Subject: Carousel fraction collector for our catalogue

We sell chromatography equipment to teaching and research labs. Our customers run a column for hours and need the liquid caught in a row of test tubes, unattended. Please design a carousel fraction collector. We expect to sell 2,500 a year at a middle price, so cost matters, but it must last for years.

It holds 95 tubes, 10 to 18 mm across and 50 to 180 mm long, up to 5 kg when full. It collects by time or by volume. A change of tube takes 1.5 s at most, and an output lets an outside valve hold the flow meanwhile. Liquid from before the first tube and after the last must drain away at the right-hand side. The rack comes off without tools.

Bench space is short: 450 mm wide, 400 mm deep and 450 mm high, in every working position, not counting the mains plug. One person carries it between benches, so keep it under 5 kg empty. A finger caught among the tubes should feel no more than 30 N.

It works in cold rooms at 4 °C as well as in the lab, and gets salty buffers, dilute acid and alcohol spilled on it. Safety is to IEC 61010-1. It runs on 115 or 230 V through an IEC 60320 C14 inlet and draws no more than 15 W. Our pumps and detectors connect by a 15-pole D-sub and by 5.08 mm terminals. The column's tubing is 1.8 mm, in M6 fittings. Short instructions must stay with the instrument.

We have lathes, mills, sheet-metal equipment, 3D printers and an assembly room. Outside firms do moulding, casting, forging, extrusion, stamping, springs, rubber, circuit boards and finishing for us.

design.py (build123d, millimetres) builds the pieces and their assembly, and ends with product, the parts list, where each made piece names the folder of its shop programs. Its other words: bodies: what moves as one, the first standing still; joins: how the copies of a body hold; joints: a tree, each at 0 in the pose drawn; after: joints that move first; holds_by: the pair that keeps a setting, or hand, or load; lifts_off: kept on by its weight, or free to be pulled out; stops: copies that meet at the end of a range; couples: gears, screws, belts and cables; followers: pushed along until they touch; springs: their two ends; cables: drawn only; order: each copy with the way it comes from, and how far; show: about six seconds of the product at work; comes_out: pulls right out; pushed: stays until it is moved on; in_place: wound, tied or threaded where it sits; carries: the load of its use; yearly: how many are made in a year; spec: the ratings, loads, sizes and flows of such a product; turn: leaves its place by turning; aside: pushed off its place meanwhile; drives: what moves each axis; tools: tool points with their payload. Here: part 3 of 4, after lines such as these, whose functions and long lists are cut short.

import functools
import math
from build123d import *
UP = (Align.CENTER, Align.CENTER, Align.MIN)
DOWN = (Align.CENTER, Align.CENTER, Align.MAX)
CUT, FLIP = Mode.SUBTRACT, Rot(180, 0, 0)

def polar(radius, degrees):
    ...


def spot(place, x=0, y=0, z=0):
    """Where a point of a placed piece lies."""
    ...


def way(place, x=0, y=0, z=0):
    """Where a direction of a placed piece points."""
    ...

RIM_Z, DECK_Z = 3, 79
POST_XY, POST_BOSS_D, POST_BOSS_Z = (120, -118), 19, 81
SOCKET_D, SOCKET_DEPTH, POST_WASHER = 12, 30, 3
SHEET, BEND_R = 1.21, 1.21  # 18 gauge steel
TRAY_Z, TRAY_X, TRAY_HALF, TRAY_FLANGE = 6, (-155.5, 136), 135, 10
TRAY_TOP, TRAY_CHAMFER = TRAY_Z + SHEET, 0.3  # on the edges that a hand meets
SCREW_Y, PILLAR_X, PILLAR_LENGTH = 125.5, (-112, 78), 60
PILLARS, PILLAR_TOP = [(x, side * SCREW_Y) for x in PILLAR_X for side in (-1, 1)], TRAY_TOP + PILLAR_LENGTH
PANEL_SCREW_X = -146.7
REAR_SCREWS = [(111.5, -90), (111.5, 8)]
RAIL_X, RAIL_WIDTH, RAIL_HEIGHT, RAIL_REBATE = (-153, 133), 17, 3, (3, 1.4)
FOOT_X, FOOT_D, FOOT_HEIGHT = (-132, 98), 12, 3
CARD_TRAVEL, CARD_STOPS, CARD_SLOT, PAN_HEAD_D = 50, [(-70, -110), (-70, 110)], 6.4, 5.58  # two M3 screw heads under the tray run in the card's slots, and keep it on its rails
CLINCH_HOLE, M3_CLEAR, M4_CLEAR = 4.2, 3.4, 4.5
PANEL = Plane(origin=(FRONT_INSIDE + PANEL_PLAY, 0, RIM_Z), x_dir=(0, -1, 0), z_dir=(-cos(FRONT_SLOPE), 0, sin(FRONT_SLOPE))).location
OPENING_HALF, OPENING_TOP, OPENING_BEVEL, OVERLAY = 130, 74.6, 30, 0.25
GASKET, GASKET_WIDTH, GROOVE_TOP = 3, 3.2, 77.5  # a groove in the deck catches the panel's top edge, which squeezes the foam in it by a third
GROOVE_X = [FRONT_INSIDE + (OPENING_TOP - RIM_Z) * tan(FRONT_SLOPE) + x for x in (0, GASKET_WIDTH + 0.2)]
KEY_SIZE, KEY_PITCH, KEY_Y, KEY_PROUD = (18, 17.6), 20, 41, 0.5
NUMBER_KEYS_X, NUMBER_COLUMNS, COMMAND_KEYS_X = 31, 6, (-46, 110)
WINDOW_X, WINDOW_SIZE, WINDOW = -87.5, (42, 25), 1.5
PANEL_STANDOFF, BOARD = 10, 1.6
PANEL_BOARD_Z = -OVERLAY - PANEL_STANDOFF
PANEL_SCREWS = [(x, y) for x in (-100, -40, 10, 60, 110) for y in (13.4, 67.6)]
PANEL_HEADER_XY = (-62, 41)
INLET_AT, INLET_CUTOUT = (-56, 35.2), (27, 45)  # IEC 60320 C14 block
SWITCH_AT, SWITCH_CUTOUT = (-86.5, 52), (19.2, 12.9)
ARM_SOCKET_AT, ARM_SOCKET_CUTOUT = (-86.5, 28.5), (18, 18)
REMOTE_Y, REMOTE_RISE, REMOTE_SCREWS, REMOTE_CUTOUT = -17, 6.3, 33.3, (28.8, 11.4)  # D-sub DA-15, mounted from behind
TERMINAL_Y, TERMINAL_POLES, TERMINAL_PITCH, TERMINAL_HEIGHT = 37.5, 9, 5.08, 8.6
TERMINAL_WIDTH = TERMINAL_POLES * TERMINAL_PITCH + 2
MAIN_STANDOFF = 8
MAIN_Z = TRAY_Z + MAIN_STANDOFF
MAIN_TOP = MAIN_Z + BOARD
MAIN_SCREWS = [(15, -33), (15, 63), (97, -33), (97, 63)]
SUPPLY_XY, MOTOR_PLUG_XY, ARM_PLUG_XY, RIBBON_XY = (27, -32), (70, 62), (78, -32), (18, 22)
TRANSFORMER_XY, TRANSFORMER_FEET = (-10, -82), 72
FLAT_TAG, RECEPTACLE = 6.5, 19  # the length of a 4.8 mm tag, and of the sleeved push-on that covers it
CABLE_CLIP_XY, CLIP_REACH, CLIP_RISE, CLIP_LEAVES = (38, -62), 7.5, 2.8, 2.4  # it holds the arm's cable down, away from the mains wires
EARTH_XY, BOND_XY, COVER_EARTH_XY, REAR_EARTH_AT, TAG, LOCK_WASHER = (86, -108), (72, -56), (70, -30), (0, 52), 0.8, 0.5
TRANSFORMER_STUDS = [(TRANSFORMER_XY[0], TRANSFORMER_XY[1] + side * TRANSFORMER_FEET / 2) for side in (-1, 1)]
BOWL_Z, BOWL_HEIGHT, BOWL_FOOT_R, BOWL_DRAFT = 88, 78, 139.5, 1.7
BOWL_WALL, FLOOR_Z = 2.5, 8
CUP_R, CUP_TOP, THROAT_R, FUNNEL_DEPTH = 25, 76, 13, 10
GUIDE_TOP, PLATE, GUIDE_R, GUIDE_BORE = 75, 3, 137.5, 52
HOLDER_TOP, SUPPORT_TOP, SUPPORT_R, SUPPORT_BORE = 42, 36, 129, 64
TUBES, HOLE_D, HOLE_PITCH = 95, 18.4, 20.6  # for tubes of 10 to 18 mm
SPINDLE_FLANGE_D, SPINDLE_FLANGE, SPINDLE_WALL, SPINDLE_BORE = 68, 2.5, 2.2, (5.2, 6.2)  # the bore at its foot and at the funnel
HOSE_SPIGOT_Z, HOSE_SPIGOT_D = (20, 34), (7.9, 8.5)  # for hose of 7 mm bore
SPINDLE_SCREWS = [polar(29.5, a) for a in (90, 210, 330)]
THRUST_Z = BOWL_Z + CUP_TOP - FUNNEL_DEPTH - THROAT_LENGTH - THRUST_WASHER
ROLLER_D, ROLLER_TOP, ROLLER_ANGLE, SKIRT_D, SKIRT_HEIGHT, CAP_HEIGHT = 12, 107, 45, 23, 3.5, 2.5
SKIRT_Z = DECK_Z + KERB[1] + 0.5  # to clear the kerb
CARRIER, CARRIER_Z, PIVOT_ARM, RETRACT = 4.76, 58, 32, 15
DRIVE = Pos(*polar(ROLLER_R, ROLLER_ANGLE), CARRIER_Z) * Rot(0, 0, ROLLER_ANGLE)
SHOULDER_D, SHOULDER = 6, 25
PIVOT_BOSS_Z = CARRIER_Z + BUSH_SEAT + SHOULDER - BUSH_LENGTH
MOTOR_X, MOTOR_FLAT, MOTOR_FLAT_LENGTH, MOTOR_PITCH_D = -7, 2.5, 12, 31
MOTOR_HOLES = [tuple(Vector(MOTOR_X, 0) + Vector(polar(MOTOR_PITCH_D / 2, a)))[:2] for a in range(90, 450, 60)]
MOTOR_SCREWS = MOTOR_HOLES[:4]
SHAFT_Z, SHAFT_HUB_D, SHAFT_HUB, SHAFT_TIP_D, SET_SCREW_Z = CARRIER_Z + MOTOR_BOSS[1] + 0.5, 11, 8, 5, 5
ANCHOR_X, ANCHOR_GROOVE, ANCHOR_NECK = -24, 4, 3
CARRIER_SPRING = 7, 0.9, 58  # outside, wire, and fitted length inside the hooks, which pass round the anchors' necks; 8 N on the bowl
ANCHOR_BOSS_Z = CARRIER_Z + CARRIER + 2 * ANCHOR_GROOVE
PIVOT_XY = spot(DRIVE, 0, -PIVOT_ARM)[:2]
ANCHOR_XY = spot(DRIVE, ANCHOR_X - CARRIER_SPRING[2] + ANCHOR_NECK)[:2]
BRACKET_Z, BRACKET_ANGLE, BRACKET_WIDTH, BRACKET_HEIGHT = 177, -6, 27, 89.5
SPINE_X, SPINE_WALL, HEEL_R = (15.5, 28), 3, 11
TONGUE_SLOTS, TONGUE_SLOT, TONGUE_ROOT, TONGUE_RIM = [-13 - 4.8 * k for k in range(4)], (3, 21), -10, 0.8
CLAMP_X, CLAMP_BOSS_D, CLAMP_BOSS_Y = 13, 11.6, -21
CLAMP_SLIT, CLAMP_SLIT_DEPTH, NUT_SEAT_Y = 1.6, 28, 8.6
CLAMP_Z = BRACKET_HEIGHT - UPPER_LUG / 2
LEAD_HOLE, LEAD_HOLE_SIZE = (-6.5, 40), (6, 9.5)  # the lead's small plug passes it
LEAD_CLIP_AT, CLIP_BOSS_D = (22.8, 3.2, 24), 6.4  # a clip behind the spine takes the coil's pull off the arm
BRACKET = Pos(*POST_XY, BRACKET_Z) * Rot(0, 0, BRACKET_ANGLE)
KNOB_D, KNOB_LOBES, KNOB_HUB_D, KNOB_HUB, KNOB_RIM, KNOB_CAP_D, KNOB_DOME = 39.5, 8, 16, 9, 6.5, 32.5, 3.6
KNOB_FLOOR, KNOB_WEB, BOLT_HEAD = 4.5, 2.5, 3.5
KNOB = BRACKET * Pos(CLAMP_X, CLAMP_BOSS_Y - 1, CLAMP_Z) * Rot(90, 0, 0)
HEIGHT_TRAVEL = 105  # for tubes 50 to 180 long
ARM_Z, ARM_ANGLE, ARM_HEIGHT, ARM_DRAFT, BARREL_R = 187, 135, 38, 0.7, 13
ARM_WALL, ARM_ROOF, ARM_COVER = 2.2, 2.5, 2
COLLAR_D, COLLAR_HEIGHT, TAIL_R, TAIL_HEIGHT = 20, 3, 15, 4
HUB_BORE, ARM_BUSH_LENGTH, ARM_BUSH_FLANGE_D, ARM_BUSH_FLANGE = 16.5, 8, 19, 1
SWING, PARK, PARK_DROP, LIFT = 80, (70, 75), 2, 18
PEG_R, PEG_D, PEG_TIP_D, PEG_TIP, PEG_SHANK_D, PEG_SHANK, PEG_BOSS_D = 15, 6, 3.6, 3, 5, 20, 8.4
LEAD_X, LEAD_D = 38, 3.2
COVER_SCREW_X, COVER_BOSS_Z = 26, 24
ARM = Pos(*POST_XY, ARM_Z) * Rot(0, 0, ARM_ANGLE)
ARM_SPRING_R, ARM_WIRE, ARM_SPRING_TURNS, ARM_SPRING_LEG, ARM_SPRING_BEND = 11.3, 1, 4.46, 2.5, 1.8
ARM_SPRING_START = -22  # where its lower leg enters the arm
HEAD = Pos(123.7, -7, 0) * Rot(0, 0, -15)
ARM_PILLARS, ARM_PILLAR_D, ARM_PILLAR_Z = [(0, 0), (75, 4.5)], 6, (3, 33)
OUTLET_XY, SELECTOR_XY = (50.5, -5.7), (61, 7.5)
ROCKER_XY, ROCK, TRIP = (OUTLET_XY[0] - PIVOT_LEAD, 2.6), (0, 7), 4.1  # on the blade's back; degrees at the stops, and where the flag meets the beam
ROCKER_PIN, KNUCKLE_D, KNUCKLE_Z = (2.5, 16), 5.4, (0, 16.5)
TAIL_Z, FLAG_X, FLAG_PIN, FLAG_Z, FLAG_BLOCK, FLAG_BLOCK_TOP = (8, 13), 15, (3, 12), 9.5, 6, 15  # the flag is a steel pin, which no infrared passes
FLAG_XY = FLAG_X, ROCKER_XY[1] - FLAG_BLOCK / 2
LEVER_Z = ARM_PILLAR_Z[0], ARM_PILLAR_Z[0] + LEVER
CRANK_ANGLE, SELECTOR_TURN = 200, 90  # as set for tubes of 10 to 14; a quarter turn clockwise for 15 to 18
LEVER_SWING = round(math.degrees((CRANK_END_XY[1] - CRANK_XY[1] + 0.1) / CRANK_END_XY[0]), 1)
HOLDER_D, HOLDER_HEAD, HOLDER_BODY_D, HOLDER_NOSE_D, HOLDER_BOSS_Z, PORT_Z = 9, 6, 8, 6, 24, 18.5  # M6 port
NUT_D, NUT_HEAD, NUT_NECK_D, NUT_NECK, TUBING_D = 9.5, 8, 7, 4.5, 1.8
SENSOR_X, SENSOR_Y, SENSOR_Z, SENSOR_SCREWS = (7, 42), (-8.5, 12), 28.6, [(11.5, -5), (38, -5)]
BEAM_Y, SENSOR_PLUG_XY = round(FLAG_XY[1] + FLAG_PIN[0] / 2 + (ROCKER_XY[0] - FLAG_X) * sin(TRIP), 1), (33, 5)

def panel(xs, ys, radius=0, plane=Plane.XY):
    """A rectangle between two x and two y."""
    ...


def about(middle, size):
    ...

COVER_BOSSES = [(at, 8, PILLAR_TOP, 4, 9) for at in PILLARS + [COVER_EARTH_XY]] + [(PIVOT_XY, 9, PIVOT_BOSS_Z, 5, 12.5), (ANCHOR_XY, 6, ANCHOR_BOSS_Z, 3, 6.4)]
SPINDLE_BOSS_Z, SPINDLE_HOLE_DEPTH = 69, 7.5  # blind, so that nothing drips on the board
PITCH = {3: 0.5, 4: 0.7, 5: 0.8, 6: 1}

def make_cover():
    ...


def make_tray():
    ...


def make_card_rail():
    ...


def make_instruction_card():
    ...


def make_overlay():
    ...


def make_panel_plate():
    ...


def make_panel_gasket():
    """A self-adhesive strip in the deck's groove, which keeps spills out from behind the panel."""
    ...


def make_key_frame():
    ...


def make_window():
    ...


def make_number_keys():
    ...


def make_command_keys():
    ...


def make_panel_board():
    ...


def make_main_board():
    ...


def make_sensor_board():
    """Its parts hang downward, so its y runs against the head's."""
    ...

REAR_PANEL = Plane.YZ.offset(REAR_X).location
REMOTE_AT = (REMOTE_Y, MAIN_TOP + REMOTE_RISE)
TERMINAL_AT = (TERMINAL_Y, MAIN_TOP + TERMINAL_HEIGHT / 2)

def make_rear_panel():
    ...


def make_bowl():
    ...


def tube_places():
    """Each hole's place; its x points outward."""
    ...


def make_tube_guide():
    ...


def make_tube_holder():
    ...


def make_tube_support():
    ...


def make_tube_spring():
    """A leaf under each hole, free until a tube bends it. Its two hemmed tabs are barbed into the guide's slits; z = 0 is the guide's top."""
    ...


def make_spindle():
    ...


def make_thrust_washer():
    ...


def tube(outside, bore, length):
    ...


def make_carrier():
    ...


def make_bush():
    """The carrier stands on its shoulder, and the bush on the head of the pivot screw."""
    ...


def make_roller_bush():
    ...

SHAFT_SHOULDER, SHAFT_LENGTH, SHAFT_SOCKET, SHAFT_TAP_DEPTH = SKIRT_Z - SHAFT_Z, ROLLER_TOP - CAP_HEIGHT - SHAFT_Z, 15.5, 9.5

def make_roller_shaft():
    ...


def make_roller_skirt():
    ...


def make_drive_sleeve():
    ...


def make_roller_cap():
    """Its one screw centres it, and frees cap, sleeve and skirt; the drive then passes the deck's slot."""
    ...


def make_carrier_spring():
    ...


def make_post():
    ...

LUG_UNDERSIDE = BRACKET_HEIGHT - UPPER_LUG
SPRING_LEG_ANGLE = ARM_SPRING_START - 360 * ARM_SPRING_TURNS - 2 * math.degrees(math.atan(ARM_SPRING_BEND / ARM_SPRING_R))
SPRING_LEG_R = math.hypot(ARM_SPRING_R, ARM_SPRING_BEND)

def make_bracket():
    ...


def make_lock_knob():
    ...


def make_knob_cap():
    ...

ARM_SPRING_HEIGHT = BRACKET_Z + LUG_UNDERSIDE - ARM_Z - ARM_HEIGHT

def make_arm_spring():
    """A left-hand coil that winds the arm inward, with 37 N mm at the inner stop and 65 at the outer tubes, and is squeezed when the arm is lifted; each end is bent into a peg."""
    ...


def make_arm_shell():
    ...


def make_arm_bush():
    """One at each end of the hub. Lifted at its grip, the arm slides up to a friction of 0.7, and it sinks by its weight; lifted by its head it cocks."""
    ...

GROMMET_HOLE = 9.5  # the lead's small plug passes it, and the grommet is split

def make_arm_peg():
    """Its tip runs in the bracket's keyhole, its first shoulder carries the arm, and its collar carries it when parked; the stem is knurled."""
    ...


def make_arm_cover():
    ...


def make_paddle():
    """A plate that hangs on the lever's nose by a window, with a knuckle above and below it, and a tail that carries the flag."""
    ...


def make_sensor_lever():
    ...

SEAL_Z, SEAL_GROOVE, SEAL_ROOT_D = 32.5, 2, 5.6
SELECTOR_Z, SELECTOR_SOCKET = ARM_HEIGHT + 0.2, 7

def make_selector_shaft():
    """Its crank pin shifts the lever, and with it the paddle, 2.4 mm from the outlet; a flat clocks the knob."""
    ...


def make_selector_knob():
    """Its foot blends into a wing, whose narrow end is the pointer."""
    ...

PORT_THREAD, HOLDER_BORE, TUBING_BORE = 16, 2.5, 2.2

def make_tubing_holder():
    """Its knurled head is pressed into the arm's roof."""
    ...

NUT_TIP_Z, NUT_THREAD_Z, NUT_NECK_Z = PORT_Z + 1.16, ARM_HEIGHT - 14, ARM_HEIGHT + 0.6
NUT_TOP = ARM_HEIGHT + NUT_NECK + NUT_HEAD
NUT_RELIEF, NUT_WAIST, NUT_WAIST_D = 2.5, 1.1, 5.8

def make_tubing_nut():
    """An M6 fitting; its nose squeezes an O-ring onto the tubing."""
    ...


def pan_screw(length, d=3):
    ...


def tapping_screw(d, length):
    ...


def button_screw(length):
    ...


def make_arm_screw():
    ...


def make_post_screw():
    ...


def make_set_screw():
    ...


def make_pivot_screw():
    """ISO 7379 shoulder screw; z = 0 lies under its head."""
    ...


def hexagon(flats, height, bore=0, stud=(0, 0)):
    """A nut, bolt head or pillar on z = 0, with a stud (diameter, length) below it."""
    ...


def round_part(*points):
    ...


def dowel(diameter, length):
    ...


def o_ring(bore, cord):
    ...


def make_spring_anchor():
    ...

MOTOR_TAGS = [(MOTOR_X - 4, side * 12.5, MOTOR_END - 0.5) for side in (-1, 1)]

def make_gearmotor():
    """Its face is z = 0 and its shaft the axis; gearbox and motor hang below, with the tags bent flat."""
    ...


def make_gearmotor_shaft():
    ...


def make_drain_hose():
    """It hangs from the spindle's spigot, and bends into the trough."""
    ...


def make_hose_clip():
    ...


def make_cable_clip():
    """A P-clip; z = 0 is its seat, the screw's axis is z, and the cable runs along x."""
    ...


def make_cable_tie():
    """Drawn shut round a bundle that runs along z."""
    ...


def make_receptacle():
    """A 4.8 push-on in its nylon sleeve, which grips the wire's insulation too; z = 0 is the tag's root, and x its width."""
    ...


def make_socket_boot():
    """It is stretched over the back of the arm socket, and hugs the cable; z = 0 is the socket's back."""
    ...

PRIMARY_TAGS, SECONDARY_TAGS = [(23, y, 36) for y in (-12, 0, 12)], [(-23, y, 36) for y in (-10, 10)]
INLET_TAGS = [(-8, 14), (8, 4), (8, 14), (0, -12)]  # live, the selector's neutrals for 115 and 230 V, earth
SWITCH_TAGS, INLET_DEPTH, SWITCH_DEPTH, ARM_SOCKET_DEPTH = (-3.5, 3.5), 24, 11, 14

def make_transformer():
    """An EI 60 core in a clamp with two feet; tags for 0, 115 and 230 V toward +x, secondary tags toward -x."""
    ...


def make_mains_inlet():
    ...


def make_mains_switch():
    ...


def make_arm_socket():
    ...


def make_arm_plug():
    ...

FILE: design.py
def make_remote_socket():
    """A right-angle DA-15 socket; z = 0 is the rear panel's inner face."""
    with BuildPart() as socket:
        Box(39.2, 2 * REMOTE_RISE, 12.5, align=DOWN)
        with BuildSketch() as shell:
            Trapezoid(24.8, 7.9, 80, rotation=180)
            fillet(shell.vertices(), 2.2)
        extrude(amount=6)
        with Locations(*[((k - 7) * 1.385, 1.42 * (-1) ** k, 6) for k in range(15)]):
            Hole(0.55, 4)
        with GridLocations(REMOTE_SCREWS, 0, 2, 1):
            Hole(1.5, 6)
    return socket.part


def make_terminal_strip():
    """A nine-pole header of 5.08 mm pitch; z = 0 is the rear panel's outer face."""
    with BuildPart() as strip:
        with Locations((0, 0, 3)):
            Box(TERMINAL_WIDTH, TERMINAL_HEIGHT, 12, align=DOWN)
            with GridLocations(TERMINAL_PITCH, 0, TERMINAL_POLES, 1):
                Box(4.3, 6, 8, align=DOWN, mode=CUT)
        with Locations((0, 0, -5)), GridLocations(TERMINAL_PITCH, 0, TERMINAL_POLES, 1):
            Box(1, 1, 6.5, align=UP)
    return strip.part


def connector(length, width, height):
    """A keyed board header with its plug seated."""
    with BuildPart() as plug:
        Box(length, width, 0.7 * height, align=UP)
        Box(length - 1.6, width - 1.6, height, align=UP)
        with Locations((0, width / 2 - 0.8, 0)):
            Box(2, 1.6, height, align=UP)
    return plug.part


OPTO_SIZE, OPTO_GAP = (13.1, 6.4, 10.8), 5


def make_optical_switch():
    with BuildPart() as switch:
        Box(*OPTO_SIZE, align=UP)
        with Locations((0, 0, 3)):
            Box(OPTO_GAP, 7, 10, align=UP, mode=CUT)
    return switch.part


def make_earth_tag():
    with BuildPart() as tag:
        with BuildSketch():
            Circle(4.3)
            add(panel((0, 12), (-2, 2)))
            Circle(2.15, mode=CUT)
        extrude(amount=TAG)
    return tag.part


IN_HEAD = ARM * HEAD
RACK = Pos(0, 0, BOWL_Z)
ROLLER = DRIVE * Pos(0, 0, -CARRIER_Z)
SENSOR = IN_HEAD * Pos(0, 0, SENSOR_Z) * FLIP
ARM_SPRING = ARM * Pos(0, 0, ARM_HEIGHT) * Rot(0, 0, ARM_SPRING_START - math.degrees(math.atan(ARM_SPRING_BEND / ARM_SPRING_R)))
CARRIER_SPRING_AT = DRIVE * Pos(ANCHOR_X + ANCHOR_NECK / 2, 0, CARRIER + ANCHOR_GROOVE) * Rot(0, -90, 0)
# Earth: the inlet's wire has a stud to itself; a second stud on the tray bonds the rear panel and the cover. Each place is the bare face under the tag.
EARTH_STUDS = [Pos(*EARTH_XY, TRAY_TOP) * Rot(0, 0, 90), Pos(*BOND_XY, TRAY_TOP), REAR_PANEL * Pos(*REAR_EARTH_AT, -SHEET) * FLIP * Rot(0, 0, 180)]
COVER_EARTH = Pos(*COVER_EARTH_XY, PILLAR_TOP) * FLIP * Rot(0, 0, 180)
EARTH_TAGS = [*EARTH_STUDS, COVER_EARTH, EARTH_STUDS[1] * Pos(0, 0, TAG) * Rot(0, 0, 180)]
EARTH_WASHERS = [EARTH_TAGS[k] * Pos(0, 0, TAG) for k in (0, 4, 2, 3)]
PANEL_NUTS = [(PANEL_SCREW_X, side * SCREW_Y) for side in (-1, 1)]
# Mains: each tag wears a sleeved push-on, and a tie holds each wire to its neighbours close by. Each place is a tag's root, with z along the tag.
TRANSFORMER = Pos(*TRANSFORMER_XY, TRAY_TOP)
MAINS_TAGS = ([REAR_PANEL * Pos(*INLET_AT) * Pos(*at, -INLET_DEPTH) * FLIP for at in INLET_TAGS] + [REAR_PANEL * Pos(*SWITCH_AT) * Pos(x, 0, -SWITCH_DEPTH) * FLIP * Rot(0, 0, 90) for x in SWITCH_TAGS]
              + [TRANSFORMER * Pos(*at) * Plane.YZ.location for at in PRIMARY_TAGS])
WIRE_D, TIED_D = 2.2, 4.8
INLET_TIE, SWITCH_TIE, PRIMARY_TIE = (Plane(at, x_dir=(0, 0, 1), z_dir=along).location for at, along in (((65, -73, 48), (0, -1, 0)), ((78, -86.5, 52), (-1, 0, 0)), ((51, -84, 45), (-1, 0, 0))))
SECONDARY_TIE, MOTOR_TIE = Plane((-52, -60, 44), x_dir=(0, 0, 1), z_dir=(0, 1, 0)).location, Plane((56, 82, 12), x_dir=(0, 0, 1), z_dir=(1, 0, 0)).location
TIES = [INLET_TIE, SWITCH_TIE, PRIMARY_TIE, SECONDARY_TIE, MOTOR_TIE]
SOCKET_BOOT = REAR_PANEL * Pos(*ARM_SOCKET_AT, -ARM_SOCKET_DEPTH) * FLIP
CABLE_CLIP, LEAD_CLIP = Pos(*CABLE_CLIP_XY, MAIN_Z) * Rot(0, 0, 90), BRACKET * Plane(LEAD_CLIP_AT, x_dir=(0, 0, -1), z_dir=(1, 0, 0)).location

if __name__ == "__main__":
    tube_spring, rail, command_keys, anchor = make_tube_spring(), make_card_rail(), make_command_keys(), make_spring_anchor()
    short_screw, long_screw, case_screw, arm_screw, plastic_screw = pan_screw(6), pan_screw(8), button_screw(12), make_arm_screw(), tapping_screw(2.9, 9.5)

    receptacle, cable_clip, cable_tie = make_receptacle(), make_cable_clip(), make_cable_tie()
    clinch_nut = round_part((1.5, -0.9), (2.1, -0.9), (2.1, 0), (3.15, 0), (3.15, 1.5), (1.5, 1.5))
    stud = round_part((0, 0), (2, 0), (2, 9.5), (1.5, 10), (0, 10))
    foot = round_part((0, 0), (FOOT_D / 2, 0), (FOOT_D / 2 - 1, -FOOT_HEIGHT), (0, -FOOT_HEIGHT))
    neck = GROMMET_HOLE / 2
    grommet = round_part((LEAD_D / 2, -2.5), (neck, -2.5), (neck + 1, 0), (neck, 0), (neck, ARM_COVER), (neck + 0.75, ARM_COVER), (neck - 0.1, ARM_COVER + 2), (LEAD_D / 2, ARM_COVER + 2))
    main_standoff, panel_standoff = tube(CLINCH_HOLE, 3, MAIN_STANDOFF), tube(CLINCH_HOLE, 3, PANEL_STANDOFF)
    pillar, m4_nut, jack_screw = hexagon(7, PILLAR_LENGTH, 4, (4, 6)), hexagon(7, 3.2, 4), hexagon(4.8, 4.8, 2.5, (3, 6))
    arm_bush, arm_pillar, sensor_screw = make_arm_bush(), tube(ARM_PILLAR_D, 3, ARM_PILLAR_Z[1] - ARM_PILLAR_Z[0]), tapping_screw(2.2, 6.5)
    two_pole, ribbon_header, earth_tag, lock_washer = connector(7.4, 5.8, 9.8), connector(20.3, 8.9, 13), make_earth_tag(), tube(8, 4.3, LOCK_WASHER)
    assembly = Compound(children=[
        Location() * make_cover(),  # Cover-1
        Pos(0, 0, TRAY_Z) * make_tray(),  # Tray-1
        *[Pos(0, side * SCREW_Y, TRAY_Z - RAIL_HEIGHT) * rail for side in (-1, 1)],  # Card rail
        Pos(RAIL_X[0], 0, TRAY_Z - RAIL_REBATE[1]) * make_instruction_card(),  # Instruction card-1
        *[Pos(*at, TRAY_TOP) * clinch_nut for at in CARD_STOPS],  # Card stop nut
        *[Pos(*at, TRAY_Z) * FLIP * short_screw for at in CARD_STOPS],  # Card stop screw
        *[Pos(x, side * SCREW_Y, FOOT_HEIGHT) * foot for x in FOOT_X for side in (-1, 1)],  # Foot
        *[Pos(*at, PILLAR_TOP) * FLIP * pillar for at in PILLARS],  # Case pillar
        *[Pos(*at, TRAY_Z - RAIL_HEIGHT) * FLIP * case_screw for at in PILLARS],  # Case screw
        PANEL * make_panel_plate(),  # Panel plate-1
        PANEL * make_overlay(),  # Overlay-1
        Pos(sum(GROOVE_X) / 2, 0, GROOVE_TOP - GASKET) * make_panel_gasket(),  # Panel gasket-1
        PANEL * make_key_frame(),  # Key frame-1
        PANEL * Pos(WINDOW_X, KEY_Y, -WINDOW) * make_window(),  # Display window-1
        PANEL * Pos(NUMBER_KEYS_X, KEY_Y, PANEL_BOARD_Z) * make_number_keys(),  # Number keys-1
        *[PANEL * Pos(x, KEY_Y, PANEL_BOARD_Z) * command_keys for x in COMMAND_KEYS_X],  # Command keys
        PANEL * Pos(0, 0, PANEL_BOARD_Z - BOARD) * make_panel_board(),  # Panel board-1
        *[PANEL * Pos(*at, -OVERLAY) * FLIP * panel_standoff for at in PANEL_SCREWS],  # Panel standoff
        *[PANEL * Pos(*at, PANEL_BOARD_Z - BOARD) * FLIP * short_screw for at in PANEL_SCREWS],  # Panel board screw
        PANEL * Pos(*PANEL_HEADER_XY, PANEL_BOARD_Z - BOARD) * FLIP * Rot(0, 0, 90) * ribbon_header,  # Panel ribbon header-1
        *[Pos(*at, TRAY_TOP + SHEET) * clinch_nut for at in PANEL_NUTS + REAR_SCREWS],  # Clinch nut
        *[Pos(*at, TRAY_Z - RAIL_HEIGHT) * FLIP * long_screw for at in PANEL_NUTS],  # Panel screw
        REAR_PANEL * make_rear_panel(),  # Rear panel-1
        *[Pos(*at, TRAY_Z) * FLIP * short_screw for at in REAR_SCREWS],  # Rear panel screw
        REAR_PANEL * Pos(*INLET_AT) * make_mains_inlet(),  # Mains inlet-1
        REAR_PANEL * Pos(*SWITCH_AT) * make_mains_switch(),  # Mains switch-1
        REAR_PANEL * Pos(*ARM_SOCKET_AT) * make_arm_socket(),  # Arm socket-1
        REAR_PANEL * Pos(*ARM_SOCKET_AT) * make_arm_plug(),  # Arm plug-1
        REAR_PANEL * Pos(*REMOTE_AT, -SHEET) * make_remote_socket(),  # Remote socket-1
        *[REAR_PANEL * Pos(y, REMOTE_AT[1]) * jack_screw for y in about(REMOTE_Y, REMOTE_SCREWS)],  # Jack screw
        REAR_PANEL * Pos(*TERMINAL_AT) * make_terminal_strip(),  # Terminal strip-1
        Pos(0, 0, MAIN_Z) * make_main_board(),  # Main board-1
        *[Pos(*at, TRAY_Z) * main_standoff for at in MAIN_SCREWS + [CABLE_CLIP_XY]],  # Main standoff
        *[Pos(*at, MAIN_TOP) * short_screw for at in MAIN_SCREWS],  # Main board screw
        Pos(*SUPPLY_XY, MAIN_TOP) * connector(7.9, 8.5, 14),  # Supply header-1
        Pos(*MOTOR_PLUG_XY, MAIN_TOP) * two_pole,  # Motor header-1
        Pos(*ARM_PLUG_XY, MAIN_TOP) * connector(9.9, 5.8, 9.8),  # Arm header-1
        Pos(*RIBBON_XY, MAIN_TOP) * Rot(0, 0, 90) * ribbon_header,  # Main ribbon header-1
        TRANSFORMER * make_transformer(),  # Transformer-1
        *[Pos(*at, TRAY_Z) * stud for at in TRANSFORMER_STUDS],  # Transformer stud
        *[Pos(*at, TRAY_TOP + 1) * m4_nut for at in TRANSFORMER_STUDS],  # Transformer nut
        *[place * Pos(0, 0, -SHEET) * stud for place in EARTH_STUDS],  # Earth stud
        *[place * earth_tag for place in EARTH_TAGS],  # Earth tag
        *[place * lock_washer for place in EARTH_WASHERS],  # Earth lock washer
        *[place * Pos(0, 0, LOCK_WASHER) * m4_nut for place in EARTH_WASHERS[:3]],  # Earth nut
        EARTH_WASHERS[3] * Pos(0, 0, LOCK_WASHER) * button_screw(8),  # Earth screw-1
        *[place * receptacle for place in MAINS_TAGS],  # Mains push-on
        *[place * cable_tie for place in TIES],  # Cable tie
        SOCKET_BOOT * make_socket_boot(),  # Socket boot-1
        *[place * cable_clip for place in (CABLE_CLIP, LEAD_CLIP)],  # Cable clip
        CABLE_CLIP * Pos(0, 0, CLIP_LEAVES) * short_screw,  # Cable clip screw-1
        LEAD_CLIP * Pos(0, 0, CLIP_LEAVES) * plastic_screw,  # Lead clip screw-1
        Pos(0, 0, DECK_Z) * make_spindle(),  # Spindle-1
        *[Pos(*at, DECK_Z + SPINDLE_FLANGE) * long_screw for at in SPINDLE_SCREWS],  # Spindle screw
        Pos(0, 0, THRUST_Z) * make_thrust_washer(),  # Thrust washer-1
        Location() * make_drain_hose(),  # Drain hose-1
        Pos(0, 0, DECK_Z + HOSE_SPIGOT_Z[0] + 4) * make_hose_clip(),  # Hose clip-1
        RACK * make_bowl(),  # Bowl-1
        RACK * Pos(0, 0, FLOOR_Z + BOWL_WALL) * make_tube_support(),  # Tube support-1
        RACK * Pos(0, 0, HOLDER_TOP - PLATE) * make_tube_holder(),  # Tube holder-1
        RACK * Pos(0, 0, GUIDE_TOP - PLATE) * make_tube_guide(),  # Tube guide-1
        *[RACK * Pos(0, 0, GUIDE_TOP) * place * tube_spring for place in tube_places()],  # Tube spring
        DRIVE * make_carrier(),  # Carrier-1
        DRIVE * make_roller_bush(),  # Roller bush-1
        DRIVE * Pos(0, -PIVOT_ARM) * make_bush(),  # Bush-1
        Pos(*PIVOT_XY, PIVOT_BOSS_Z - SHOULDER) * FLIP * make_pivot_screw(),  # Pivot screw-1
        DRIVE * make_gearmotor(),  # Gearmotor-1
        DRIVE * make_gearmotor_shaft(),  # Gearmotor shaft-1
        *[DRIVE * Pos(*at, CARRIER) * long_screw for at in MOTOR_SCREWS],  # Motor screw
        ROLLER * Pos(0, 0, SHAFT_Z) * make_roller_shaft(),  # Roller shaft-1
        ROLLER * Pos(MOTOR_FLAT + 3, 0, SHAFT_Z + SET_SCREW_Z) * Rot(0, 90, 0) * make_set_screw(),  # Set screw-1
        ROLLER * Pos(0, 0, SKIRT_Z) * make_roller_skirt(),  # Roller skirt-1
        ROLLER * Pos(0, 0, SKIRT_Z + SKIRT_HEIGHT) * make_drive_sleeve(),  # Drive sleeve-1
        ROLLER * Pos(0, 0, ROLLER_TOP - CAP_HEIGHT) * make_roller_cap(),  # Roller cap-1
        ROLLER * Pos(0, 0, ROLLER_TOP) * arm_screw,  # Roller screw-1
        DRIVE * Pos(ANCHOR_X, 0, CARRIER) * anchor,  # Spring anchor-1
        Pos(*ANCHOR_XY, ANCHOR_BOSS_Z) * FLIP * anchor,  # Spring anchor-2
        CARRIER_SPRING_AT * make_carrier_spring(),  # Carrier spring-1
        Pos(*POST_XY, POST_BOSS_Z) * make_post(),  # Post-1
        Pos(*POST_XY, POST_BOSS_Z - SOCKET_DEPTH - POST_WASHER) * tube(17, 6.4, POST_WASHER),  # Post washer-1
        Pos(*POST_XY, POST_BOSS_Z - SOCKET_DEPTH - POST_WASHER) * FLIP * make_post_screw(),  # Post screw-1
        BRACKET * make_bracket(),  # Bracket-1
        BRACKET * Pos(CLAMP_X, NUT_SEAT_Y, CLAMP_Z) * Rot(-90, 0, 0) * hexagon(8, 4.7, 5),  # Clamp nut-1
        KNOB * Pos(0, 0, -1) * tube(10, 5.3, 1),  # Knob washer-1
        KNOB * make_lock_knob(),  # Lock knob-1
        KNOB * Pos(0, 0, KNOB_FLOOR) * hexagon(8, BOLT_HEAD, stud=(5, 40)),  # Clamp bolt-1
        KNOB * Pos(0, 0, KNOB_HUB + KNOB_WEB) * make_knob_cap(),  # Knob cap-1
        ARM_SPRING * make_arm_spring(),  # Arm spring-1
        ARM * make_arm_shell(),  # Arm shell-1
        *[ARM * end * arm_bush for end in (Location(), Pos(0, 0, ARM_HEIGHT + COLLAR_HEIGHT + ARM_BUSH_FLANGE) * FLIP)],  # Arm bush
        ARM * Pos(PEG_R, 0) * make_arm_peg(),  # Arm peg-1
        ARM * make_arm_cover(),  # Arm cover-1
        ARM * Pos(COVER_SCREW_X, 0, COVER_BOSS_Z - 2) * FLIP * plastic_screw,  # Arm cover screw-1
        ARM * Pos(LEAD_X, 0) * grommet,  # Lead grommet-1
        *[IN_HEAD * Pos(*at, ARM_PILLAR_Z[0]) * arm_pillar for at in ARM_PILLARS],  # Arm pillar
        *[IN_HEAD * Pos(*at) * end * arm_screw for end in (Pos(0, 0, ARM_HEIGHT), FLIP) for at in ARM_PILLARS],  # Arm screw
        IN_HEAD * make_paddle(),  # Paddle-1
        IN_HEAD * Pos(*FLAG_XY, FLAG_Z) * dowel(*FLAG_PIN),  # Flag pin-1
        IN_HEAD * Pos(0, 0, LEVER_Z[0]) * make_sensor_lever(),  # Sensor lever-1
        IN_HEAD * Pos(*ROCKER_XY, KNUCKLE_Z[1] - ROCKER_PIN[1]) * dowel(*ROCKER_PIN),  # Paddle pin-1
        SENSOR * make_sensor_board(),  # Sensor board-1
        *[SENSOR * Pos(x, -y, BOARD) * sensor_screw for x, y in SENSOR_SCREWS],  # Sensor board screw
        SENSOR * Pos(FLAG_X, -BEAM_Y, BOARD) * make_optical_switch(),  # Optical switch-1
        SENSOR * Pos(SENSOR_PLUG_XY[0], -SENSOR_PLUG_XY[1], BOARD) * connector(7.9, 4.5, 8),  # Sensor header-1
        IN_HEAD * Pos(*SELECTOR_XY) * make_selector_shaft(),  # Selector shaft-1
        IN_HEAD * Pos(*SELECTOR_XY, SEAL_Z) * o_ring(5.5, 1.5),  # Selector O-ring-1
        IN_HEAD * Pos(*SELECTOR_XY, SELECTOR_Z) * make_selector_knob(),  # Selector knob-1
        IN_HEAD * Pos(*OUTLET_XY) * make_tubing_holder(),  # Tubing holder-1
        IN_HEAD * Pos(*OUTLET_XY, (PORT_Z + NUT_TIP_Z) / 2) * o_ring(TUBING_D, 1.5),  # Tubing O-ring-1
        IN_HEAD * Pos(*OUTLET_XY) * make_tubing_nut(),  # Tubing nut-1
    ])


def copies(name, count):
    return [f"{name}-{k + 1}" for k in range(count)]


def made(folder, material, finish, **more):
    return {"folder": folder, "material": material, "finish": finish, **more}


def bought(name, material, finish, grams, *threads, **more):
    return {"bought": name, "material": material, "finish": finish, "grams": grams, "threads": list(threads), **more}


def thread(male, d, start, end):
    return {"male": male, "d": d, "pitch": PITCH[d], "from": list(start), "to": list(end)}


def put(names, source=(0, 0, 1), travel=40, **more):
    return {"put": names if isinstance(names, list) else [names], "from": source, "travel": travel, **more}


def run(body, place, *points):
    """A stretch of cable on one body: each point is a place and a direction."""
    return [[body, spot(place, *p[:3]), way(place, *p[3:])] for p in points]


def tied(tie, angle, sense=1, wire=WIRE_D):
    """A wire's way through a tie, which bites it a little, at that angle in the bundle."""
    return run("base", tie, (*polar((TIED_D - wire) / 2 + 0.15, angle), 0, 0, 0, sense))


def mains_wire(start, *ties, end):
    return run("base", start, *FROM_PUSH_ON) + [point for tie in ties for point in tied(*tie)] + run("base", end, *TO_PUSH_ON)


def clipped(body, clip, sense=1):
    return run(body, clip, *[(sense * x, -CLIP_REACH, CLIP_RISE, sense, 0, 0) for x in (-4, 4)])


def coiled_lead():
    """The coil hangs in a slight bow from behind the bracket down to the plug."""
    points, steps = [], COIL_TURNS * 4
    for k in range(2, steps + 1):
        t = k / steps
        a, b, c = (Vector(p) for p in COIL_BOW)
        middle = a * (1 - t) ** 2 + b * 2 * t * (1 - t) + c * t ** 2
        along = (b - a) * (1 - t) + (c - b) * t
        frame = Plane(middle, x_dir=along.cross(Vector(0, 1, 0)), z_dir=along).location * Rot(0, 0, 90 * k)
        points += run("bracket" if k < steps / 2 else "base", frame, (COIL_R, 0, 0, 0, 1, 0.14))
    return points


COIL_R, COIL_TURNS, COIL_BOW = 5.2, 28, [(157, -119, 189), (158, -108, 110), (150, -87, 42)]
WORLD = Location()
VERTICAL, BELOW, BEHIND, AHEAD = (0, 0, 1), (0, 0, -1), (1, 0, 0), (-1, 0, 0)
PANEL_OUT, PANEL_IN, KNOB_OUT = way(PANEL, z=1), way(PANEL, z=-1), way(KNOB, z=1)
OUTLET = spot(IN_HEAD, *OUTLET_XY)
LIVE, NEUTRAL_115, NEUTRAL_230, EARTH, SWITCH_OUT, SWITCH_IN, *PRIMARY = MAINS_TAGS
FROM_PUSH_ON, TO_PUSH_ON = [(0, 0, z, 0, 0, 1) for z in (FLAT_TAG, RECEPTACLE)], [(0, 0, z, 0, 0, -1) for z in (RECEPTACLE, FLAT_TAG)]
SECONDARY = [spot(TRANSFORMER, x - FLAT_TAG, y, z) for x, y, z in SECONDARY_TAGS]
FROM_TAG, TO_TAG = (12, 0, 1.2, 1, 0, 0.4), (12, 0, 1.2, -1, 0, -0.4)
GEARMOTOR = "DC motor with spur gearbox JGB37-520, 12 V 3 W, ratio 56, 120 rpm, with suppression capacitors"
STEEL, STAINLESS, BLACK, RED = "zinc steel", "stainless steel", "#17181b plastic", "#8f1f1c plastic"

product = {
    "name": "Carousel fraction collector",
    "yearly": 2500,
    "pieces": {
        "Cover": made("cover", "aluminium A380", "#5c5c60 paint", threads=[thread(False, d, (*at, z), (*at, z + depth - 2 * PITCH[d])) for at, _, z, d, depth in COVER_BOSSES]
                      + [thread(False, 3, (*at, DECK_Z), (*at, DECK_Z - SPINDLE_HOLE_DEPTH + 2 * PITCH[3])) for at in SPINDLE_SCREWS]),
        "Tray": made("tray", "galvanised steel DX51D", STEEL),
        "Card rail": made("card_rail", "aluminium 6063-T6", "#5c5c60 paint"),
        "Instruction card": made("instruction_card", "PET", "white plastic"),
        "Panel plate": made("panel_plate", "steel DC01", "#e6e8e4 paint"),
        "Overlay": made("overlay", "PET", "#e6e8e4 plastic"),
        "Panel gasket": made("panel_gasket", "foam", "black rubber"),
        "Key frame": made("key_frame", "ABS V0", BLACK),
        "Display window": made("window", "acrylic", "#5a0f14 plastic"),
        "Number keys": made("number_keys", "silicone", "#55585c rubber"),
        "Command keys": made("command_keys", "silicone", "#d0241c rubber"),
        "Rear panel": made("rear_panel", "steel DC01", "#e4e2d4 paint"),
        "Panel board": made("panel_board", "FR4", "green"),
        "Main board": made("main_board", "FR4", "green"),
        "Sensor board": made("sensor_board", "FR4", "green"),
        "Spindle": made("spindle", "acetal (POM)", "#dfe3e2 plastic"),
        "Thrust washer": made("thrust_washer", "PTFE", "white plastic"),
        "Bowl": made("bowl", "PP", "#cdb46e plastic"),
        "Tube support": made("tube_support", "PP", "#6f6a66 plastic"),
        "Tube holder": made("tube_holder", "PP", RED),
        "Tube guide": made("tube_guide", "PP", RED),
        "Tube spring": made("tube_spring", "stainless spring steel 301", STAINLESS, flexible=True),
        "Carrier": made("carrier", "mild steel S235", STEEL, threads=[thread(False, 3, (ANCHOR_X, 0, CARRIER), (ANCHOR_X, 0, 0))]),
        "Bush": made("bush", "phosphor bronze", "bronze"),
        "Roller bush": made("roller_bush", "phosphor bronze", "bronze"),
        "Roller shaft": made("roller_shaft", "stainless steel 303", STAINLESS, threads=[thread(False, 3, (0, 0, SHAFT_LENGTH), (0, 0, SHAFT_LENGTH - SHAFT_TAP_DEPTH + 2 * PITCH[3]))]),
        "Roller skirt": made("roller_skirt", "acetal (POM)", BLACK),
        "Drive sleeve": made("drive_sleeve", "rubber EPDM", "black rubber"),
        "Roller cap": made("roller_cap", "acetal (POM)", BLACK),
        "Carrier spring": made("carrier_spring", "stainless steel 304", STAINLESS),
        "Post": made("post", "aluminium 6061-T6", "aluminium"),
        "Bracket": made("bracket", "PA6-GF30", BLACK),
        "Lock knob": made("lock_knob", "PA6-GF30", BLACK),
        "Knob cap": made("knob_cap", "PA6-GF30", BLACK),
        "Arm spring": made("arm_spring", "stainless spring steel 301", STAINLESS, flexible=True),
        "Arm shell": made("arm_shell", "ABS", "#262c38 plastic"),
        "Arm bush": made("arm_bush", "PTFE", BLACK),
        "Arm peg": made("arm_peg", "stainless steel 303", STAINLESS),
        "Arm cover": made("arm_cover", "ABS", "#262c38 plastic"),
        "Paddle": made("paddle", "acetal (POM)", "#e8e6e0 plastic"),
        "Sensor lever": made("sensor_lever", "aluminium 6061-T6", "aluminium"),
        "Selector shaft": made("selector_shaft", "aluminium 6061-T6", "aluminium"),
        "Selector knob": made("selector_knob", "acetal (POM)", "#c8403a plastic"),
        "Tubing holder": made("tubing_holder", "acetal (POM)", BLACK, threads=[thread(False, 6, (0, 0, ARM_HEIGHT), (0, 0, ARM_HEIGHT - PORT_THREAD))]),
        "Tubing nut": made("tubing_nut", "acetal (POM)", BLACK, threads=[thread(True, 6, (0, 0, NUT_THREAD_Z), (0, 0, NUT_NECK_Z - NUT_RELIEF))]),
        "Foot": {"bought": f"FOOT {FOOT_D}x{FOOT_HEIGHT}"},
        "Case pillar": bought("hexagon pillar M4 x 60, male and female", "steel", STEEL, 19, thread(True, 4, (0, 0, 0), (0, 0, -6)), thread(False, 4, (0, 0, PILLAR_LENGTH), (0, 0, PILLAR_LENGTH - 10))),
        "Case screw": {"bought": "ISO7380 M4x12"},
        "Panel standoff": {"bought": f"STANDOFF M3x{PANEL_STANDOFF}"},
        "Main standoff": {"bought": f"STANDOFF M3x{MAIN_STANDOFF}"},
        **{name: {"bought": "CLINCH M3"} for name in ("Clinch nut", "Card stop nut")},
        **{name: {"bought": "ISO7045 M3x6"} for name in ("Panel board screw", "Rear panel screw", "Main board screw", "Cable clip screw", "Card stop screw")},
        **{name: {"bought": "ISO7045 M3x8"} for name in ("Panel screw", "Spindle screw")},
        **{name: {"bought": "STUD M4x10"} for name in ("Transformer stud", "Earth stud")},
        **{name: {"bought": "ISO4032 M4"} for name in ("Transformer nut", "Earth nut")},
        "Earth screw": {"bought": "ISO7380 M4x8", "finish": STEEL},
        "Earth tag": bought("ring terminal M4, crimped", "brass", "tin", 0.6),
        "Earth lock washer": bought("toothed lock washer DIN 6797 M4", "steel", STEEL, 0.14),
        "Mains inlet": bought("IEC 60320 C14 inlet 250 V 6 A with two 5 x 20 fuses T 250 mA and voltage selector, snap-in", "PA6", BLACK, 32),
        "Mains switch": bought("rocker switch 250 V 6 A, snap-in", "PA6", BLACK, 5),
        "Transformer": bought("safety transformer 115 and 230 V to 12 V, 20 VA, with thermal fuse", "steel", "blackened steel", 520),
        "Mains push-on": bought("fully insulated crimp receptacle 4.8 x 0.8, 300 V 10 A, with insulation grip", "PA6", "#b5473c plastic", 0.7),
        "Cable tie": bought("cable tie 2.5 x 100", "PA6", "white plastic", 0.2),
        "Cable clip": bought("P-clip for 3.2 mm cable", "PA6", BLACK, 0.4),
        "Socket boot": bought("insulating boot for an 18 mm panel socket, 500 V", "rubber", "black rubber", 2),
        "Arm socket": bought("keyed 3-pole panel socket 30 V 1 A, snap-in", "PA6", BLACK, 6),
        "Arm plug": bought("keyed 3-pole plug 30 V 1 A, moulded on the coiled lead", "PA6", BLACK, 6),
        "Remote socket": bought("D-sub DA-15 socket, right-angle", "steel", STEEL, 11, *[thread(False, 3, (x, 0, 0), (x, 0, -6)) for x in about(0, REMOTE_SCREWS)]),
        "Jack screw": bought("D-sub jack screw M3", "steel", "nickel", 0.9, thread(True, 3, (0, 0, 0), (0, 0, -6))),
        "Terminal strip": bought("terminal header, 9 poles, 5.08 mm pitch, 12 A", "PA6", "#2f6b3a plastic", 5),
        "Supply header": bought("JST VH header and plug, 2 poles, 10 A", "PA6", "white plastic", 1.5),
        "Motor header": bought("JST XH header and plug, 2 poles, 3 A", "PA6", "white plastic", 0.6),
        "Arm header": bought("JST XH header and plug, 3 poles, 3 A", "PA6", "white plastic", 0.8),
        "Sensor header": bought("JST PH header and plug, 3 poles, 2 A", "PA6", "white plastic", 0.4),
        **{name: bought("box header and ribbon plug, 10 poles, 1 A", "PBT-GF30", "dark grey plastic", 3) for name in ("Panel ribbon header", "Main ribbon header")},
        "Drain hose": bought("EPDM hose 7 x 11, 225 long", "rubber EPDM", "black rubber", 15),
        "Hose clip": bought("spring band hose clip for 11 to 12 mm", "stainless steel", STAINLESS, 1.8),
        "Gearmotor": bought(GEARMOTOR, "steel", STEEL, 150, *[thread(False, 3, (*at, 0), (*at, -5)) for at in MOTOR_HOLES]),
        "Gearmotor shaft": bought(GEARMOTOR, "steel", "steel", 6),
        "Motor screw": {"bought": "ISO7045 M3x8"},  # set with thread lock
        "Set screw": {"bought": "ISO4026 M3x3"},  # set with thread lock
        "Roller screw": {"bought": "ISO10642 M3x10", "finish": "blackened steel"},  # set with thread lock
        "Pivot screw": bought("shoulder screw ISO 7379 6 x 25, M5, thread lock", "steel", "blackened steel", 9.5, thread(True, 5, (0, 0, -SHOULDER), (0, 0, -SHOULDER - 9.5))),
        "Spring anchor": bought("spring anchor post M3", "stainless steel", STAINLESS, 1, thread(True, 3, (0, 0, 0), (0, 0, -4.5))),
        "Post washer": bought("heavy washer DIN 7349 M6", "steel", STEEL, 4.6),
        "Post screw": {"bought": "ISO4762 M6x16"},
        "Clamp nut": {"bought": "ISO4032 M5"},
        "Knob washer": {"bought": "ISO7089 M5", "finish": "blackened steel"},
        "Clamp bolt": {"bought": "ISO4017 M5x40"},
        "Arm pillar": bought("round pillar M3, 6 x 30, tapped through", "brass", "nickel", 5.3, thread(False, 3, (0, 0, 0), (0, 0, 30))),
        "Arm screw": {"bought": "ISO10642 M3x10", "finish": STAINLESS},
        "Paddle pin": {"bought": "ISO2338 {}x{}".format(*ROCKER_PIN), "finish": STAINLESS},
        "Flag pin": {"bought": "ISO2338 {}x{}".format(*FLAG_PIN), "finish": STAINLESS},
        **{name: {"bought": "TAPPING 2.9x9.5"} for name in ("Arm cover screw", "Lead clip screw")},
        "Sensor board screw": {"bought": "TAPPING 2.2x6.5"},
        "Lead grommet": bought("split strain relief grommet for 3 to 3.5 mm cable, 9.5 mm hole", "rubber", "black rubber", 0.6),
        "Optical switch": bought("slotted optical switch ITR9608-F, 5 V 20 mA", "PC", BLACK, 0.8),
        "Selector O-ring": {"bought": "ORING 5.5x1.5"},
        "Tubing O-ring": {"bought": "ORING 1.8x1.5", "material": "rubber FKM"},
    },
    "bodies": {
        "base": ["Cover-1"],
        "card": ["Instruction card-1"],
        "carrier": ["Carrier-1", "Bush-1", "Roller bush-1", "Gearmotor-1", *copies("Motor screw", 4), "Spring anchor-1"],
        "roller": ["Gearmotor shaft-1", "Roller shaft-1", "Set screw-1", "Roller skirt-1", "Drive sleeve-1", "Roller cap-1", "Roller screw-1"],
        "bowl": ["Bowl-1", "Tube support-1", "Tube holder-1", "Tube guide-1", *copies("Tube spring", TUBES)],
        "bracket": ["Bracket-1", "Clamp nut-1", "Knob washer-1", "Arm spring-1", "Cable clip-2", "Lead clip screw-1"],
        "knob": ["Lock knob-1", "Clamp bolt-1", "Knob cap-1"],
        "arm": ["Arm shell-1", *copies("Arm bush", 2), "Arm peg-1", "Arm cover-1", "Arm cover screw-1", "Lead grommet-1", *copies("Arm pillar", 2), *copies("Arm screw", 4), "Sensor board-1", *copies("Sensor board screw", 2),
                "Optical switch-1", "Sensor header-1", "Tubing holder-1", "Tubing O-ring-1", "Tubing nut-1"],
        "lever": ["Sensor lever-1", "Paddle pin-1"],
        "paddle": ["Paddle-1", "Flag pin-1"],
        "selector": ["Selector shaft-1", "Selector O-ring-1", "Selector knob-1"],
    },

    "joins": [
        *[[f"Foot-{k + 1}", f"Card rail-{k % 2 + 1}", "glue"] for k in range(4)],
        *[[name, "Tray-1", "press"] for name in copies("Card stop nut", 2) + copies("Main standoff", 5) + copies("Transformer stud", 2) + copies("Earth stud", 2)],
        *[[name, "Panel plate-1", "press"] for name in copies("Panel standoff", len(PANEL_SCREWS)) + ["Clinch nut-1", "Clinch nut-2"]],
        *[[name, "Rear panel-1", "press"] for name in ("Clinch nut-3", "Clinch nut-4", "Earth stud-3")],
        ["Overlay-1", "Panel plate-1", "glue"], ["Display window-1", "Key frame-1", "glue"], ["Panel gasket-1", "Cover-1", "glue"],
        *[[name, "Rear panel-1", "snap"] for name in ("Mains inlet-1", "Mains switch-1", "Arm socket-1")],
        ["Arm plug-1", "Arm socket-1", "press"], ["Socket boot-1", "Arm socket-1", "press"],
        *[[name, unit, "press"] for name, unit in zip(copies("Mains push-on", len(MAINS_TAGS)), 4 * ["Mains inlet-1"] + 2 * ["Mains switch-1"] + 3 * ["Transformer-1"])],
        *[[name, "Main board-1", "solder"] for name in ("Remote socket-1", "Terminal strip-1", "Supply header-1", "Motor header-1", "Arm header-1", "Main ribbon header-1")],
        ["Panel ribbon header-1", "Panel board-1", "solder"], ["Optical switch-1", "Sensor board-1", "solder"], ["Sensor header-1", "Sensor board-1", "solder"],
        ["Drain hose-1", "Spindle-1", "press"], ["Hose clip-1", "Drain hose-1", "clamp"],
        *[[name, "Bowl-1", "rests"] for name in ("Tube support-1", "Tube holder-1")], ["Tube guide-1", "Bowl-1", "snap"],
        *[[name, "Tube guide-1", "press"] for name in copies("Tube spring", TUBES)],
        *[[name, "Carrier-1", "press"] for name in ("Bush-1", "Roller bush-1")],
        ["Drive sleeve-1", "Roller shaft-1", "press"], *[[name, "Arm shell-1", "press"] for name in copies("Arm bush", 2)], ["Flag pin-1", "Paddle-1", "press"],
        ["Clamp bolt-1", "Lock knob-1", "press"], ["Knob cap-1", "Lock knob-1", "glue"], ["Clamp nut-1", "Bracket-1", "press"],
        ["Selector knob-1", "Selector shaft-1", "press"], ["Tubing holder-1", "Arm shell-1", "press"], ["Arm peg-1", "Arm shell-1", "press"], ["Paddle pin-1", "Sensor lever-1", "press"],
    ],
    "joints": [
        # 0 is where the roller meets the bowl; with the bowl off, the spring draws it some 3 degrees further, to the slot's inner end
        {"name": "carrier", "type": "hinge", "on": "base", "moves": "carrier", "at": (*PIVOT_XY, CARRIER_Z), "axis": BELOW, "range": [0, RETRACT]},
        {"name": "roller", "type": "hinge", "on": "carrier", "moves": "roller", "at": spot(DRIVE), "axis": VERTICAL},
        {"name": "bowl", "type": "hinge", "on": "base", "moves": "bowl", "at": (0, 0, THRUST_Z), "axis": VERTICAL, "lifts_off": True},
        # With the knob loose the bracket also turns on the post, which aims the arm's inner stop at the centre cup; only lead and tubing end that turn
        {"name": "height", "type": "turn-slide", "on": "base", "moves": "bracket", "at": spot(BRACKET), "axis": VERTICAL, "range": {"turn": [-180, 180], "slide": [0, HEIGHT_TRAVEL]}, "comes_out": True,
         "after": {"knob": 360}, "holds_by": ["Bracket-1", "Post-1"]},
        {"name": "knob", "type": "screw", "on": "bracket", "moves": "knob", "at": spot(KNOB), "axis": KNOB_OUT, "pitch": PITCH[5], "range": [0, 2880], "comes_out": True},
        # Between the PARK angles the arm sinks PARK_DROP below this range, into the keyhole, and stays there until it is lifted
        {"name": "arm", "type": "turn-slide", "on": "bracket", "moves": "arm", "at": spot(ARM), "axis": VERTICAL, "range": {"turn": [0, SWING], "slide": [0, LIFT]}},
        {"name": "lever", "type": "hinge", "on": "arm", "moves": "lever", "at": spot(IN_HEAD, z=sum(LEVER_Z) / 2), "axis": VERTICAL, "range": [0, LEVER_SWING]},
        {"name": "paddle", "type": "hinge", "on": "lever", "moves": "paddle", "at": spot(IN_HEAD, *ROCKER_XY, sum(KNUCKLE_Z) / 2), "axis": BELOW, "range": ROCK, "holds_by": "load"},
        {"name": "selector", "type": "hinge", "on": "arm", "moves": "selector", "at": spot(IN_HEAD, *SELECTOR_XY, SEAL_Z), "axis": BELOW, "range": [0, SELECTOR_TURN], "holds_by": ["Selector O-ring-1", "Arm shell-1"]},
        {"name": "card", "type": "slide", "on": "base", "moves": "card", "at": (RAIL_X[0], 0, TRAY_Z), "axis": AHEAD, "range": [0, CARD_TRAVEL]},
    ],
    "stops": [
        {"joint": "carrier", "at": RETRACT, "between": ["Roller bush-1", "Cover-1"]},
        {"joint": "arm.turn", "at": 0, "between": ["Arm peg-1", "Bracket-1"]},
        {"joint": "arm.turn", "at": SWING, "between": ["Arm peg-1", "Bracket-1"]},
        {"joint": "arm.slide", "at": 0, "between": ["Arm peg-1", "Bracket-1"]},
        {"joint": "arm.slide", "at": LIFT, "between": ["Arm shell-1", "Bracket-1"]},
        *[{"joint": "paddle", "at": angle, "between": ["Paddle-1", "Sensor lever-1"]} for angle in ROCK],
        *[{"joint": "selector", "at": angle, "between": ["Selector knob-1", "Arm shell-1"]} for angle in (0, SELECTOR_TURN)],
        {"joint": "card", "at": 0, "between": ["Instruction card-1", "Card rail-1"]},
        {"joint": "card", "at": CARD_TRAVEL, "between": ["Instruction card-1", "Card stop screw-1"]},
    ],
    "followers": [{"joint": "lever", "between": ["Sensor lever-1", "Selector shaft-1"], "pushed": True}],
    "couples": [{"follows": "bowl", "drive": "roller", "between": ["Bowl-1", "Drive sleeve-1"], "friction": True}],
    "springs": [
        {"copy": "Carrier spring-1", "from": ["carrier", spot(CARRIER_SPRING_AT)], "to": ["base", spot(CARRIER_SPRING_AT, z=CARRIER_SPRING[2])]},
        {"copy": "Arm spring-1", "from": ["arm", spot(ARM, *polar(SPRING_LEG_R, ARM_SPRING_START), ARM_HEIGHT)], "to": ["bracket", spot(ARM, *polar(SPRING_LEG_R, SPRING_LEG_ANGLE), ARM_HEIGHT + ARM_SPRING_HEIGHT)]},
    ],
    "drives": [{"joint": "roller", "by": ["Gearmotor-1", "Gearmotor shaft-1"], "rated": 0.06, "peak": 0.2, "speed": 720, "brake": False}],
    "tools": [{"on": "Bowl-1", "at": (0, 0, BOWL_Z + CUP_TOP - FUNNEL_DEPTH), "payload_kg": 5}, {"on": "Tubing holder-1", "at": OUTLET, "payload_kg": 0}],
    # Supply rails. Mains 230 V, 0.1 A: inlet and its fuses, switch, transformer; the earth wire has its own stud.
    # 12 V AC, 1.6 A: transformer to the main board's rectifier. 15 V, 1 A, chopped to 12 V: motor bridge (0.25 A running, 0.9 A stalled; to brake it is reversed for 30 ms, then shorted) and valve output.
    # 5 V, 0.2 A, from a step-down converter: processor; key panel by the ribbon; optical switch by the arm socket and the coiled lead. The mains switch cuts the drive.
    # No mains metal lies bare; the arm's cable is sheathed for 300 V, clipped to the tray and booted at its socket, and the other low-voltage wires are tied in pairs.
    # The cover's earth wire (400 mm) and the motor's leads (180 mm) lie in loops, so that they are joined and parted while the cover stands on its side next to the tray.
    "cables": [
        {"d": WIRE_D, "finish": "brown plastic", "through": mains_wire(LIVE, (INLET_TIE, 300), (SWITCH_TIE, 90, -1), end=SWITCH_IN)},
        {"d": WIRE_D, "finish": "brown plastic", "through": mains_wire(SWITCH_OUT, (SWITCH_TIE, 270), (PRIMARY_TIE, 300), end=PRIMARY[0])},
        {"d": WIRE_D, "finish": "blue plastic", "through": mains_wire(NEUTRAL_115, (INLET_TIE, 180), (PRIMARY_TIE, 180), end=PRIMARY[1])},
        {"d": WIRE_D, "finish": "blue plastic", "through": mains_wire(NEUTRAL_230, (INLET_TIE, 60), (PRIMARY_TIE, 60), end=PRIMARY[2])},
        *[{"d": 2.4, "finish": "#7fae2c plastic", "through": path} for path in (
            run("base", EARTH, *FROM_PUSH_ON) + run("base", WORLD, (67, -67, 20, 0, -1, -0.3), (79, -84, 14, 0.7, -0.7, -0.25)) + run("base", EARTH_TAGS[0], TO_TAG),
            run("base", EARTH_TAGS[1], FROM_TAG) + run("base", WORLD, (100, -44, 12.5, 0.6, 0.3, 0.1), (108, -39.5, 36, 0, 0.2, 1)) + run("base", EARTH_TAGS[2], TO_TAG),
            run("base", EARTH_TAGS[4], FROM_TAG) + run("base", WORLD, (52, -49, 24, 0, 0.6, 1), (30, -14, 45, -1, 0.2, 0), (-85, -14, 34, -1, 0, 0), (-104, 5, 40, 0, 1, 0.3), (-85, 22, 50, 1, 0, 0.1),
                                                        (20, -2, 58, 1, -0.5, 0.1)) + run("base", EARTH_TAGS[3], TO_TAG))],
        *[{"d": 2, "finish": "yellow plastic", "through": run("base", WORLD, (*tag, *AHEAD)) + tied(SECONDARY_TIE, 290 - 220 * k, wire=2)
           + run("base", WORLD, (-30, -36 - 3 * k, 44 + 2 * k, 1, 0.1, 0), (SUPPLY_XY[0] - 2 + 4 * k, SUPPLY_XY[1], MAIN_TOP + 14, *BELOW))} for k, tag in enumerate(SECONDARY)],
        *[{"d": 1.4, "finish": colour, "through": run("base", WORLD, (MOTOR_PLUG_XY[0] + 1.25 * side, MOTOR_PLUG_XY[1], MAIN_TOP + 9.8, *VERTICAL), (48, 70 + side, 36, -1, 0.2, 0), (6, 76 + side, 24, 0, 0.1, -1))
           + tied(MOTOR_TIE, -30 * side, wire=1.4) + run("carrier", DRIVE, (*tag, *BEHIND))} for side, tag, colour in zip((-1, 1), MOTOR_TAGS, ("red plastic", "black plastic"))],
        {"d": LEAD_D, "finish": "grey plastic", "through": run("base", WORLD, (*ARM_PLUG_XY, MAIN_TOP + 9.8, *VERTICAL), (66, -34, 37, -1, -0.2, 0), (47, -42, 24, -0.2, -0.6, -0.8)) + clipped("base", CABLE_CLIP, -1)
         + run("base", WORLD, (64, -86, 22, 1, -0.15, 0.3)) + run("base", SOCKET_BOOT, (0, 0, 17, *BELOW), (0, 0, 4, *BELOW))},
        {"d": 1, "finish": "grey plastic", "through": run("base", WORLD, (*RIBBON_XY, MAIN_TOP + 13, *VERTICAL), (-10, 26, 42, -1, 0.2, 0), (-80, 52, 30, -1, 0.3, 0)) + run("base", PANEL, (*PANEL_HEADER_XY, PANEL_BOARD_Z - BOARD - 13, *VERTICAL))},
        {"d": LEAD_D, "finish": "black rubber", "through": run("arm", IN_HEAD, (*SENSOR_PLUG_XY, SENSOR_Z - BOARD - 8, -0.4, -0.85, -0.3), (19, -6.8, 17, -1, 0, 0), (0, -6.8, 17, -1, 0, 0))
         + run("arm", ARM, (80, -2, 16, -1, 0.1, 0), (50, 0, 15, -1, 0, -0.1), (LEAD_X, 0, 3, *BELOW), (LEAD_X, 0, -0.5, *BELOW), (30, 8.5, -11.5, -0.7, 0.7, 0), (16.5, 17.5, -3, -0.8, 0.25, 0.55), (2, 17, 10, -0.75, -0.1, 0.65))
         + run("bracket", BRACKET, (4.5, -15, 36, 0.8, 0.3, 0.5), (SPINE_X[0] + 1.5, *LEAD_HOLE, 0.9, 0.35, -0.3)) + clipped("bracket", LEAD_CLIP) + coiled_lead()
         + run("base", REAR_PANEL, (*ARM_SOCKET_AT, 16, *BELOW))},
        {"d": TUBING_D, "finish": "#dddcd6 plastic", "through": run("arm", IN_HEAD, (*OUTLET_XY, -5, *VERTICAL), (*OUTLET_XY, NUT_TOP, *VERTICAL)) + run("arm", WORLD, (35, -8, 258, 0.5, -0.8, 0))
         + run("bracket", WORLD, (88, -88, 237, 0.6, -0.8, 0)) + run("bracket", BRACKET, (TONGUE_SLOTS[0], 0, LUG_UNDERSIDE, *VERTICAL), (TONGUE_SLOTS[0], 0, BRACKET_HEIGHT, *VERTICAL))
         + run("bracket", WORLD, (120, -84, 290, 0.4, 0.9, 0)) + run("base", WORLD, (139, -40, 215, 0.1, 0, -1), (150, -46, 110, 0, 0, -1), (152, -22, 40, 0, 0.6, -1))},
    ],
    "order": [
        put("Tray-1"), put(copies("Card stop nut", 2), travel=4),
        put(copies("Main standoff", 5) + copies("Transformer stud", 2) + copies("Earth stud", 2), BELOW, 12),
        put(copies("Earth tag", 2)), put("Earth tag-5"), put(copies("Earth lock washer", 2)), put(copies("Earth nut", 2)), put("Transformer-1"), put(copies("Transformer nut", 2), travel=60),
        {"group": "main board", "steps": [put("Main board-1"), put(["Remote socket-1", "Terminal strip-1", "Supply header-1", "Motor header-1", "Arm header-1", "Main ribbon header-1"])]},
        put("@main board"), put(copies("Main board screw", 4)),
        {"group": "rear panel", "steps": [
            put("Rear panel-1"), put(["Clinch nut-3", "Clinch nut-4"], travel=4), put("Earth stud-3", BEHIND), *[put(f"Earth {name}-3", AHEAD) for name in ("tag", "lock washer", "nut")],
            put(["Mains inlet-1", "Mains switch-1", "Arm socket-1"], BEHIND)]},
        put("@rear panel", BEHIND), put(copies("Rear panel screw", 2), BELOW), put(copies("Jack screw", 2), BEHIND),
        put("Socket boot-1", AHEAD, 12), put("Cable clip-1"), put("Cable clip screw-1"), put(copies("Mains push-on", 6), AHEAD, 10), put(copies("Mains push-on", 9)[6:], BEHIND, 10),
        {"put": copies("Cable tie", len(TIES)), "in_place": "tied"},
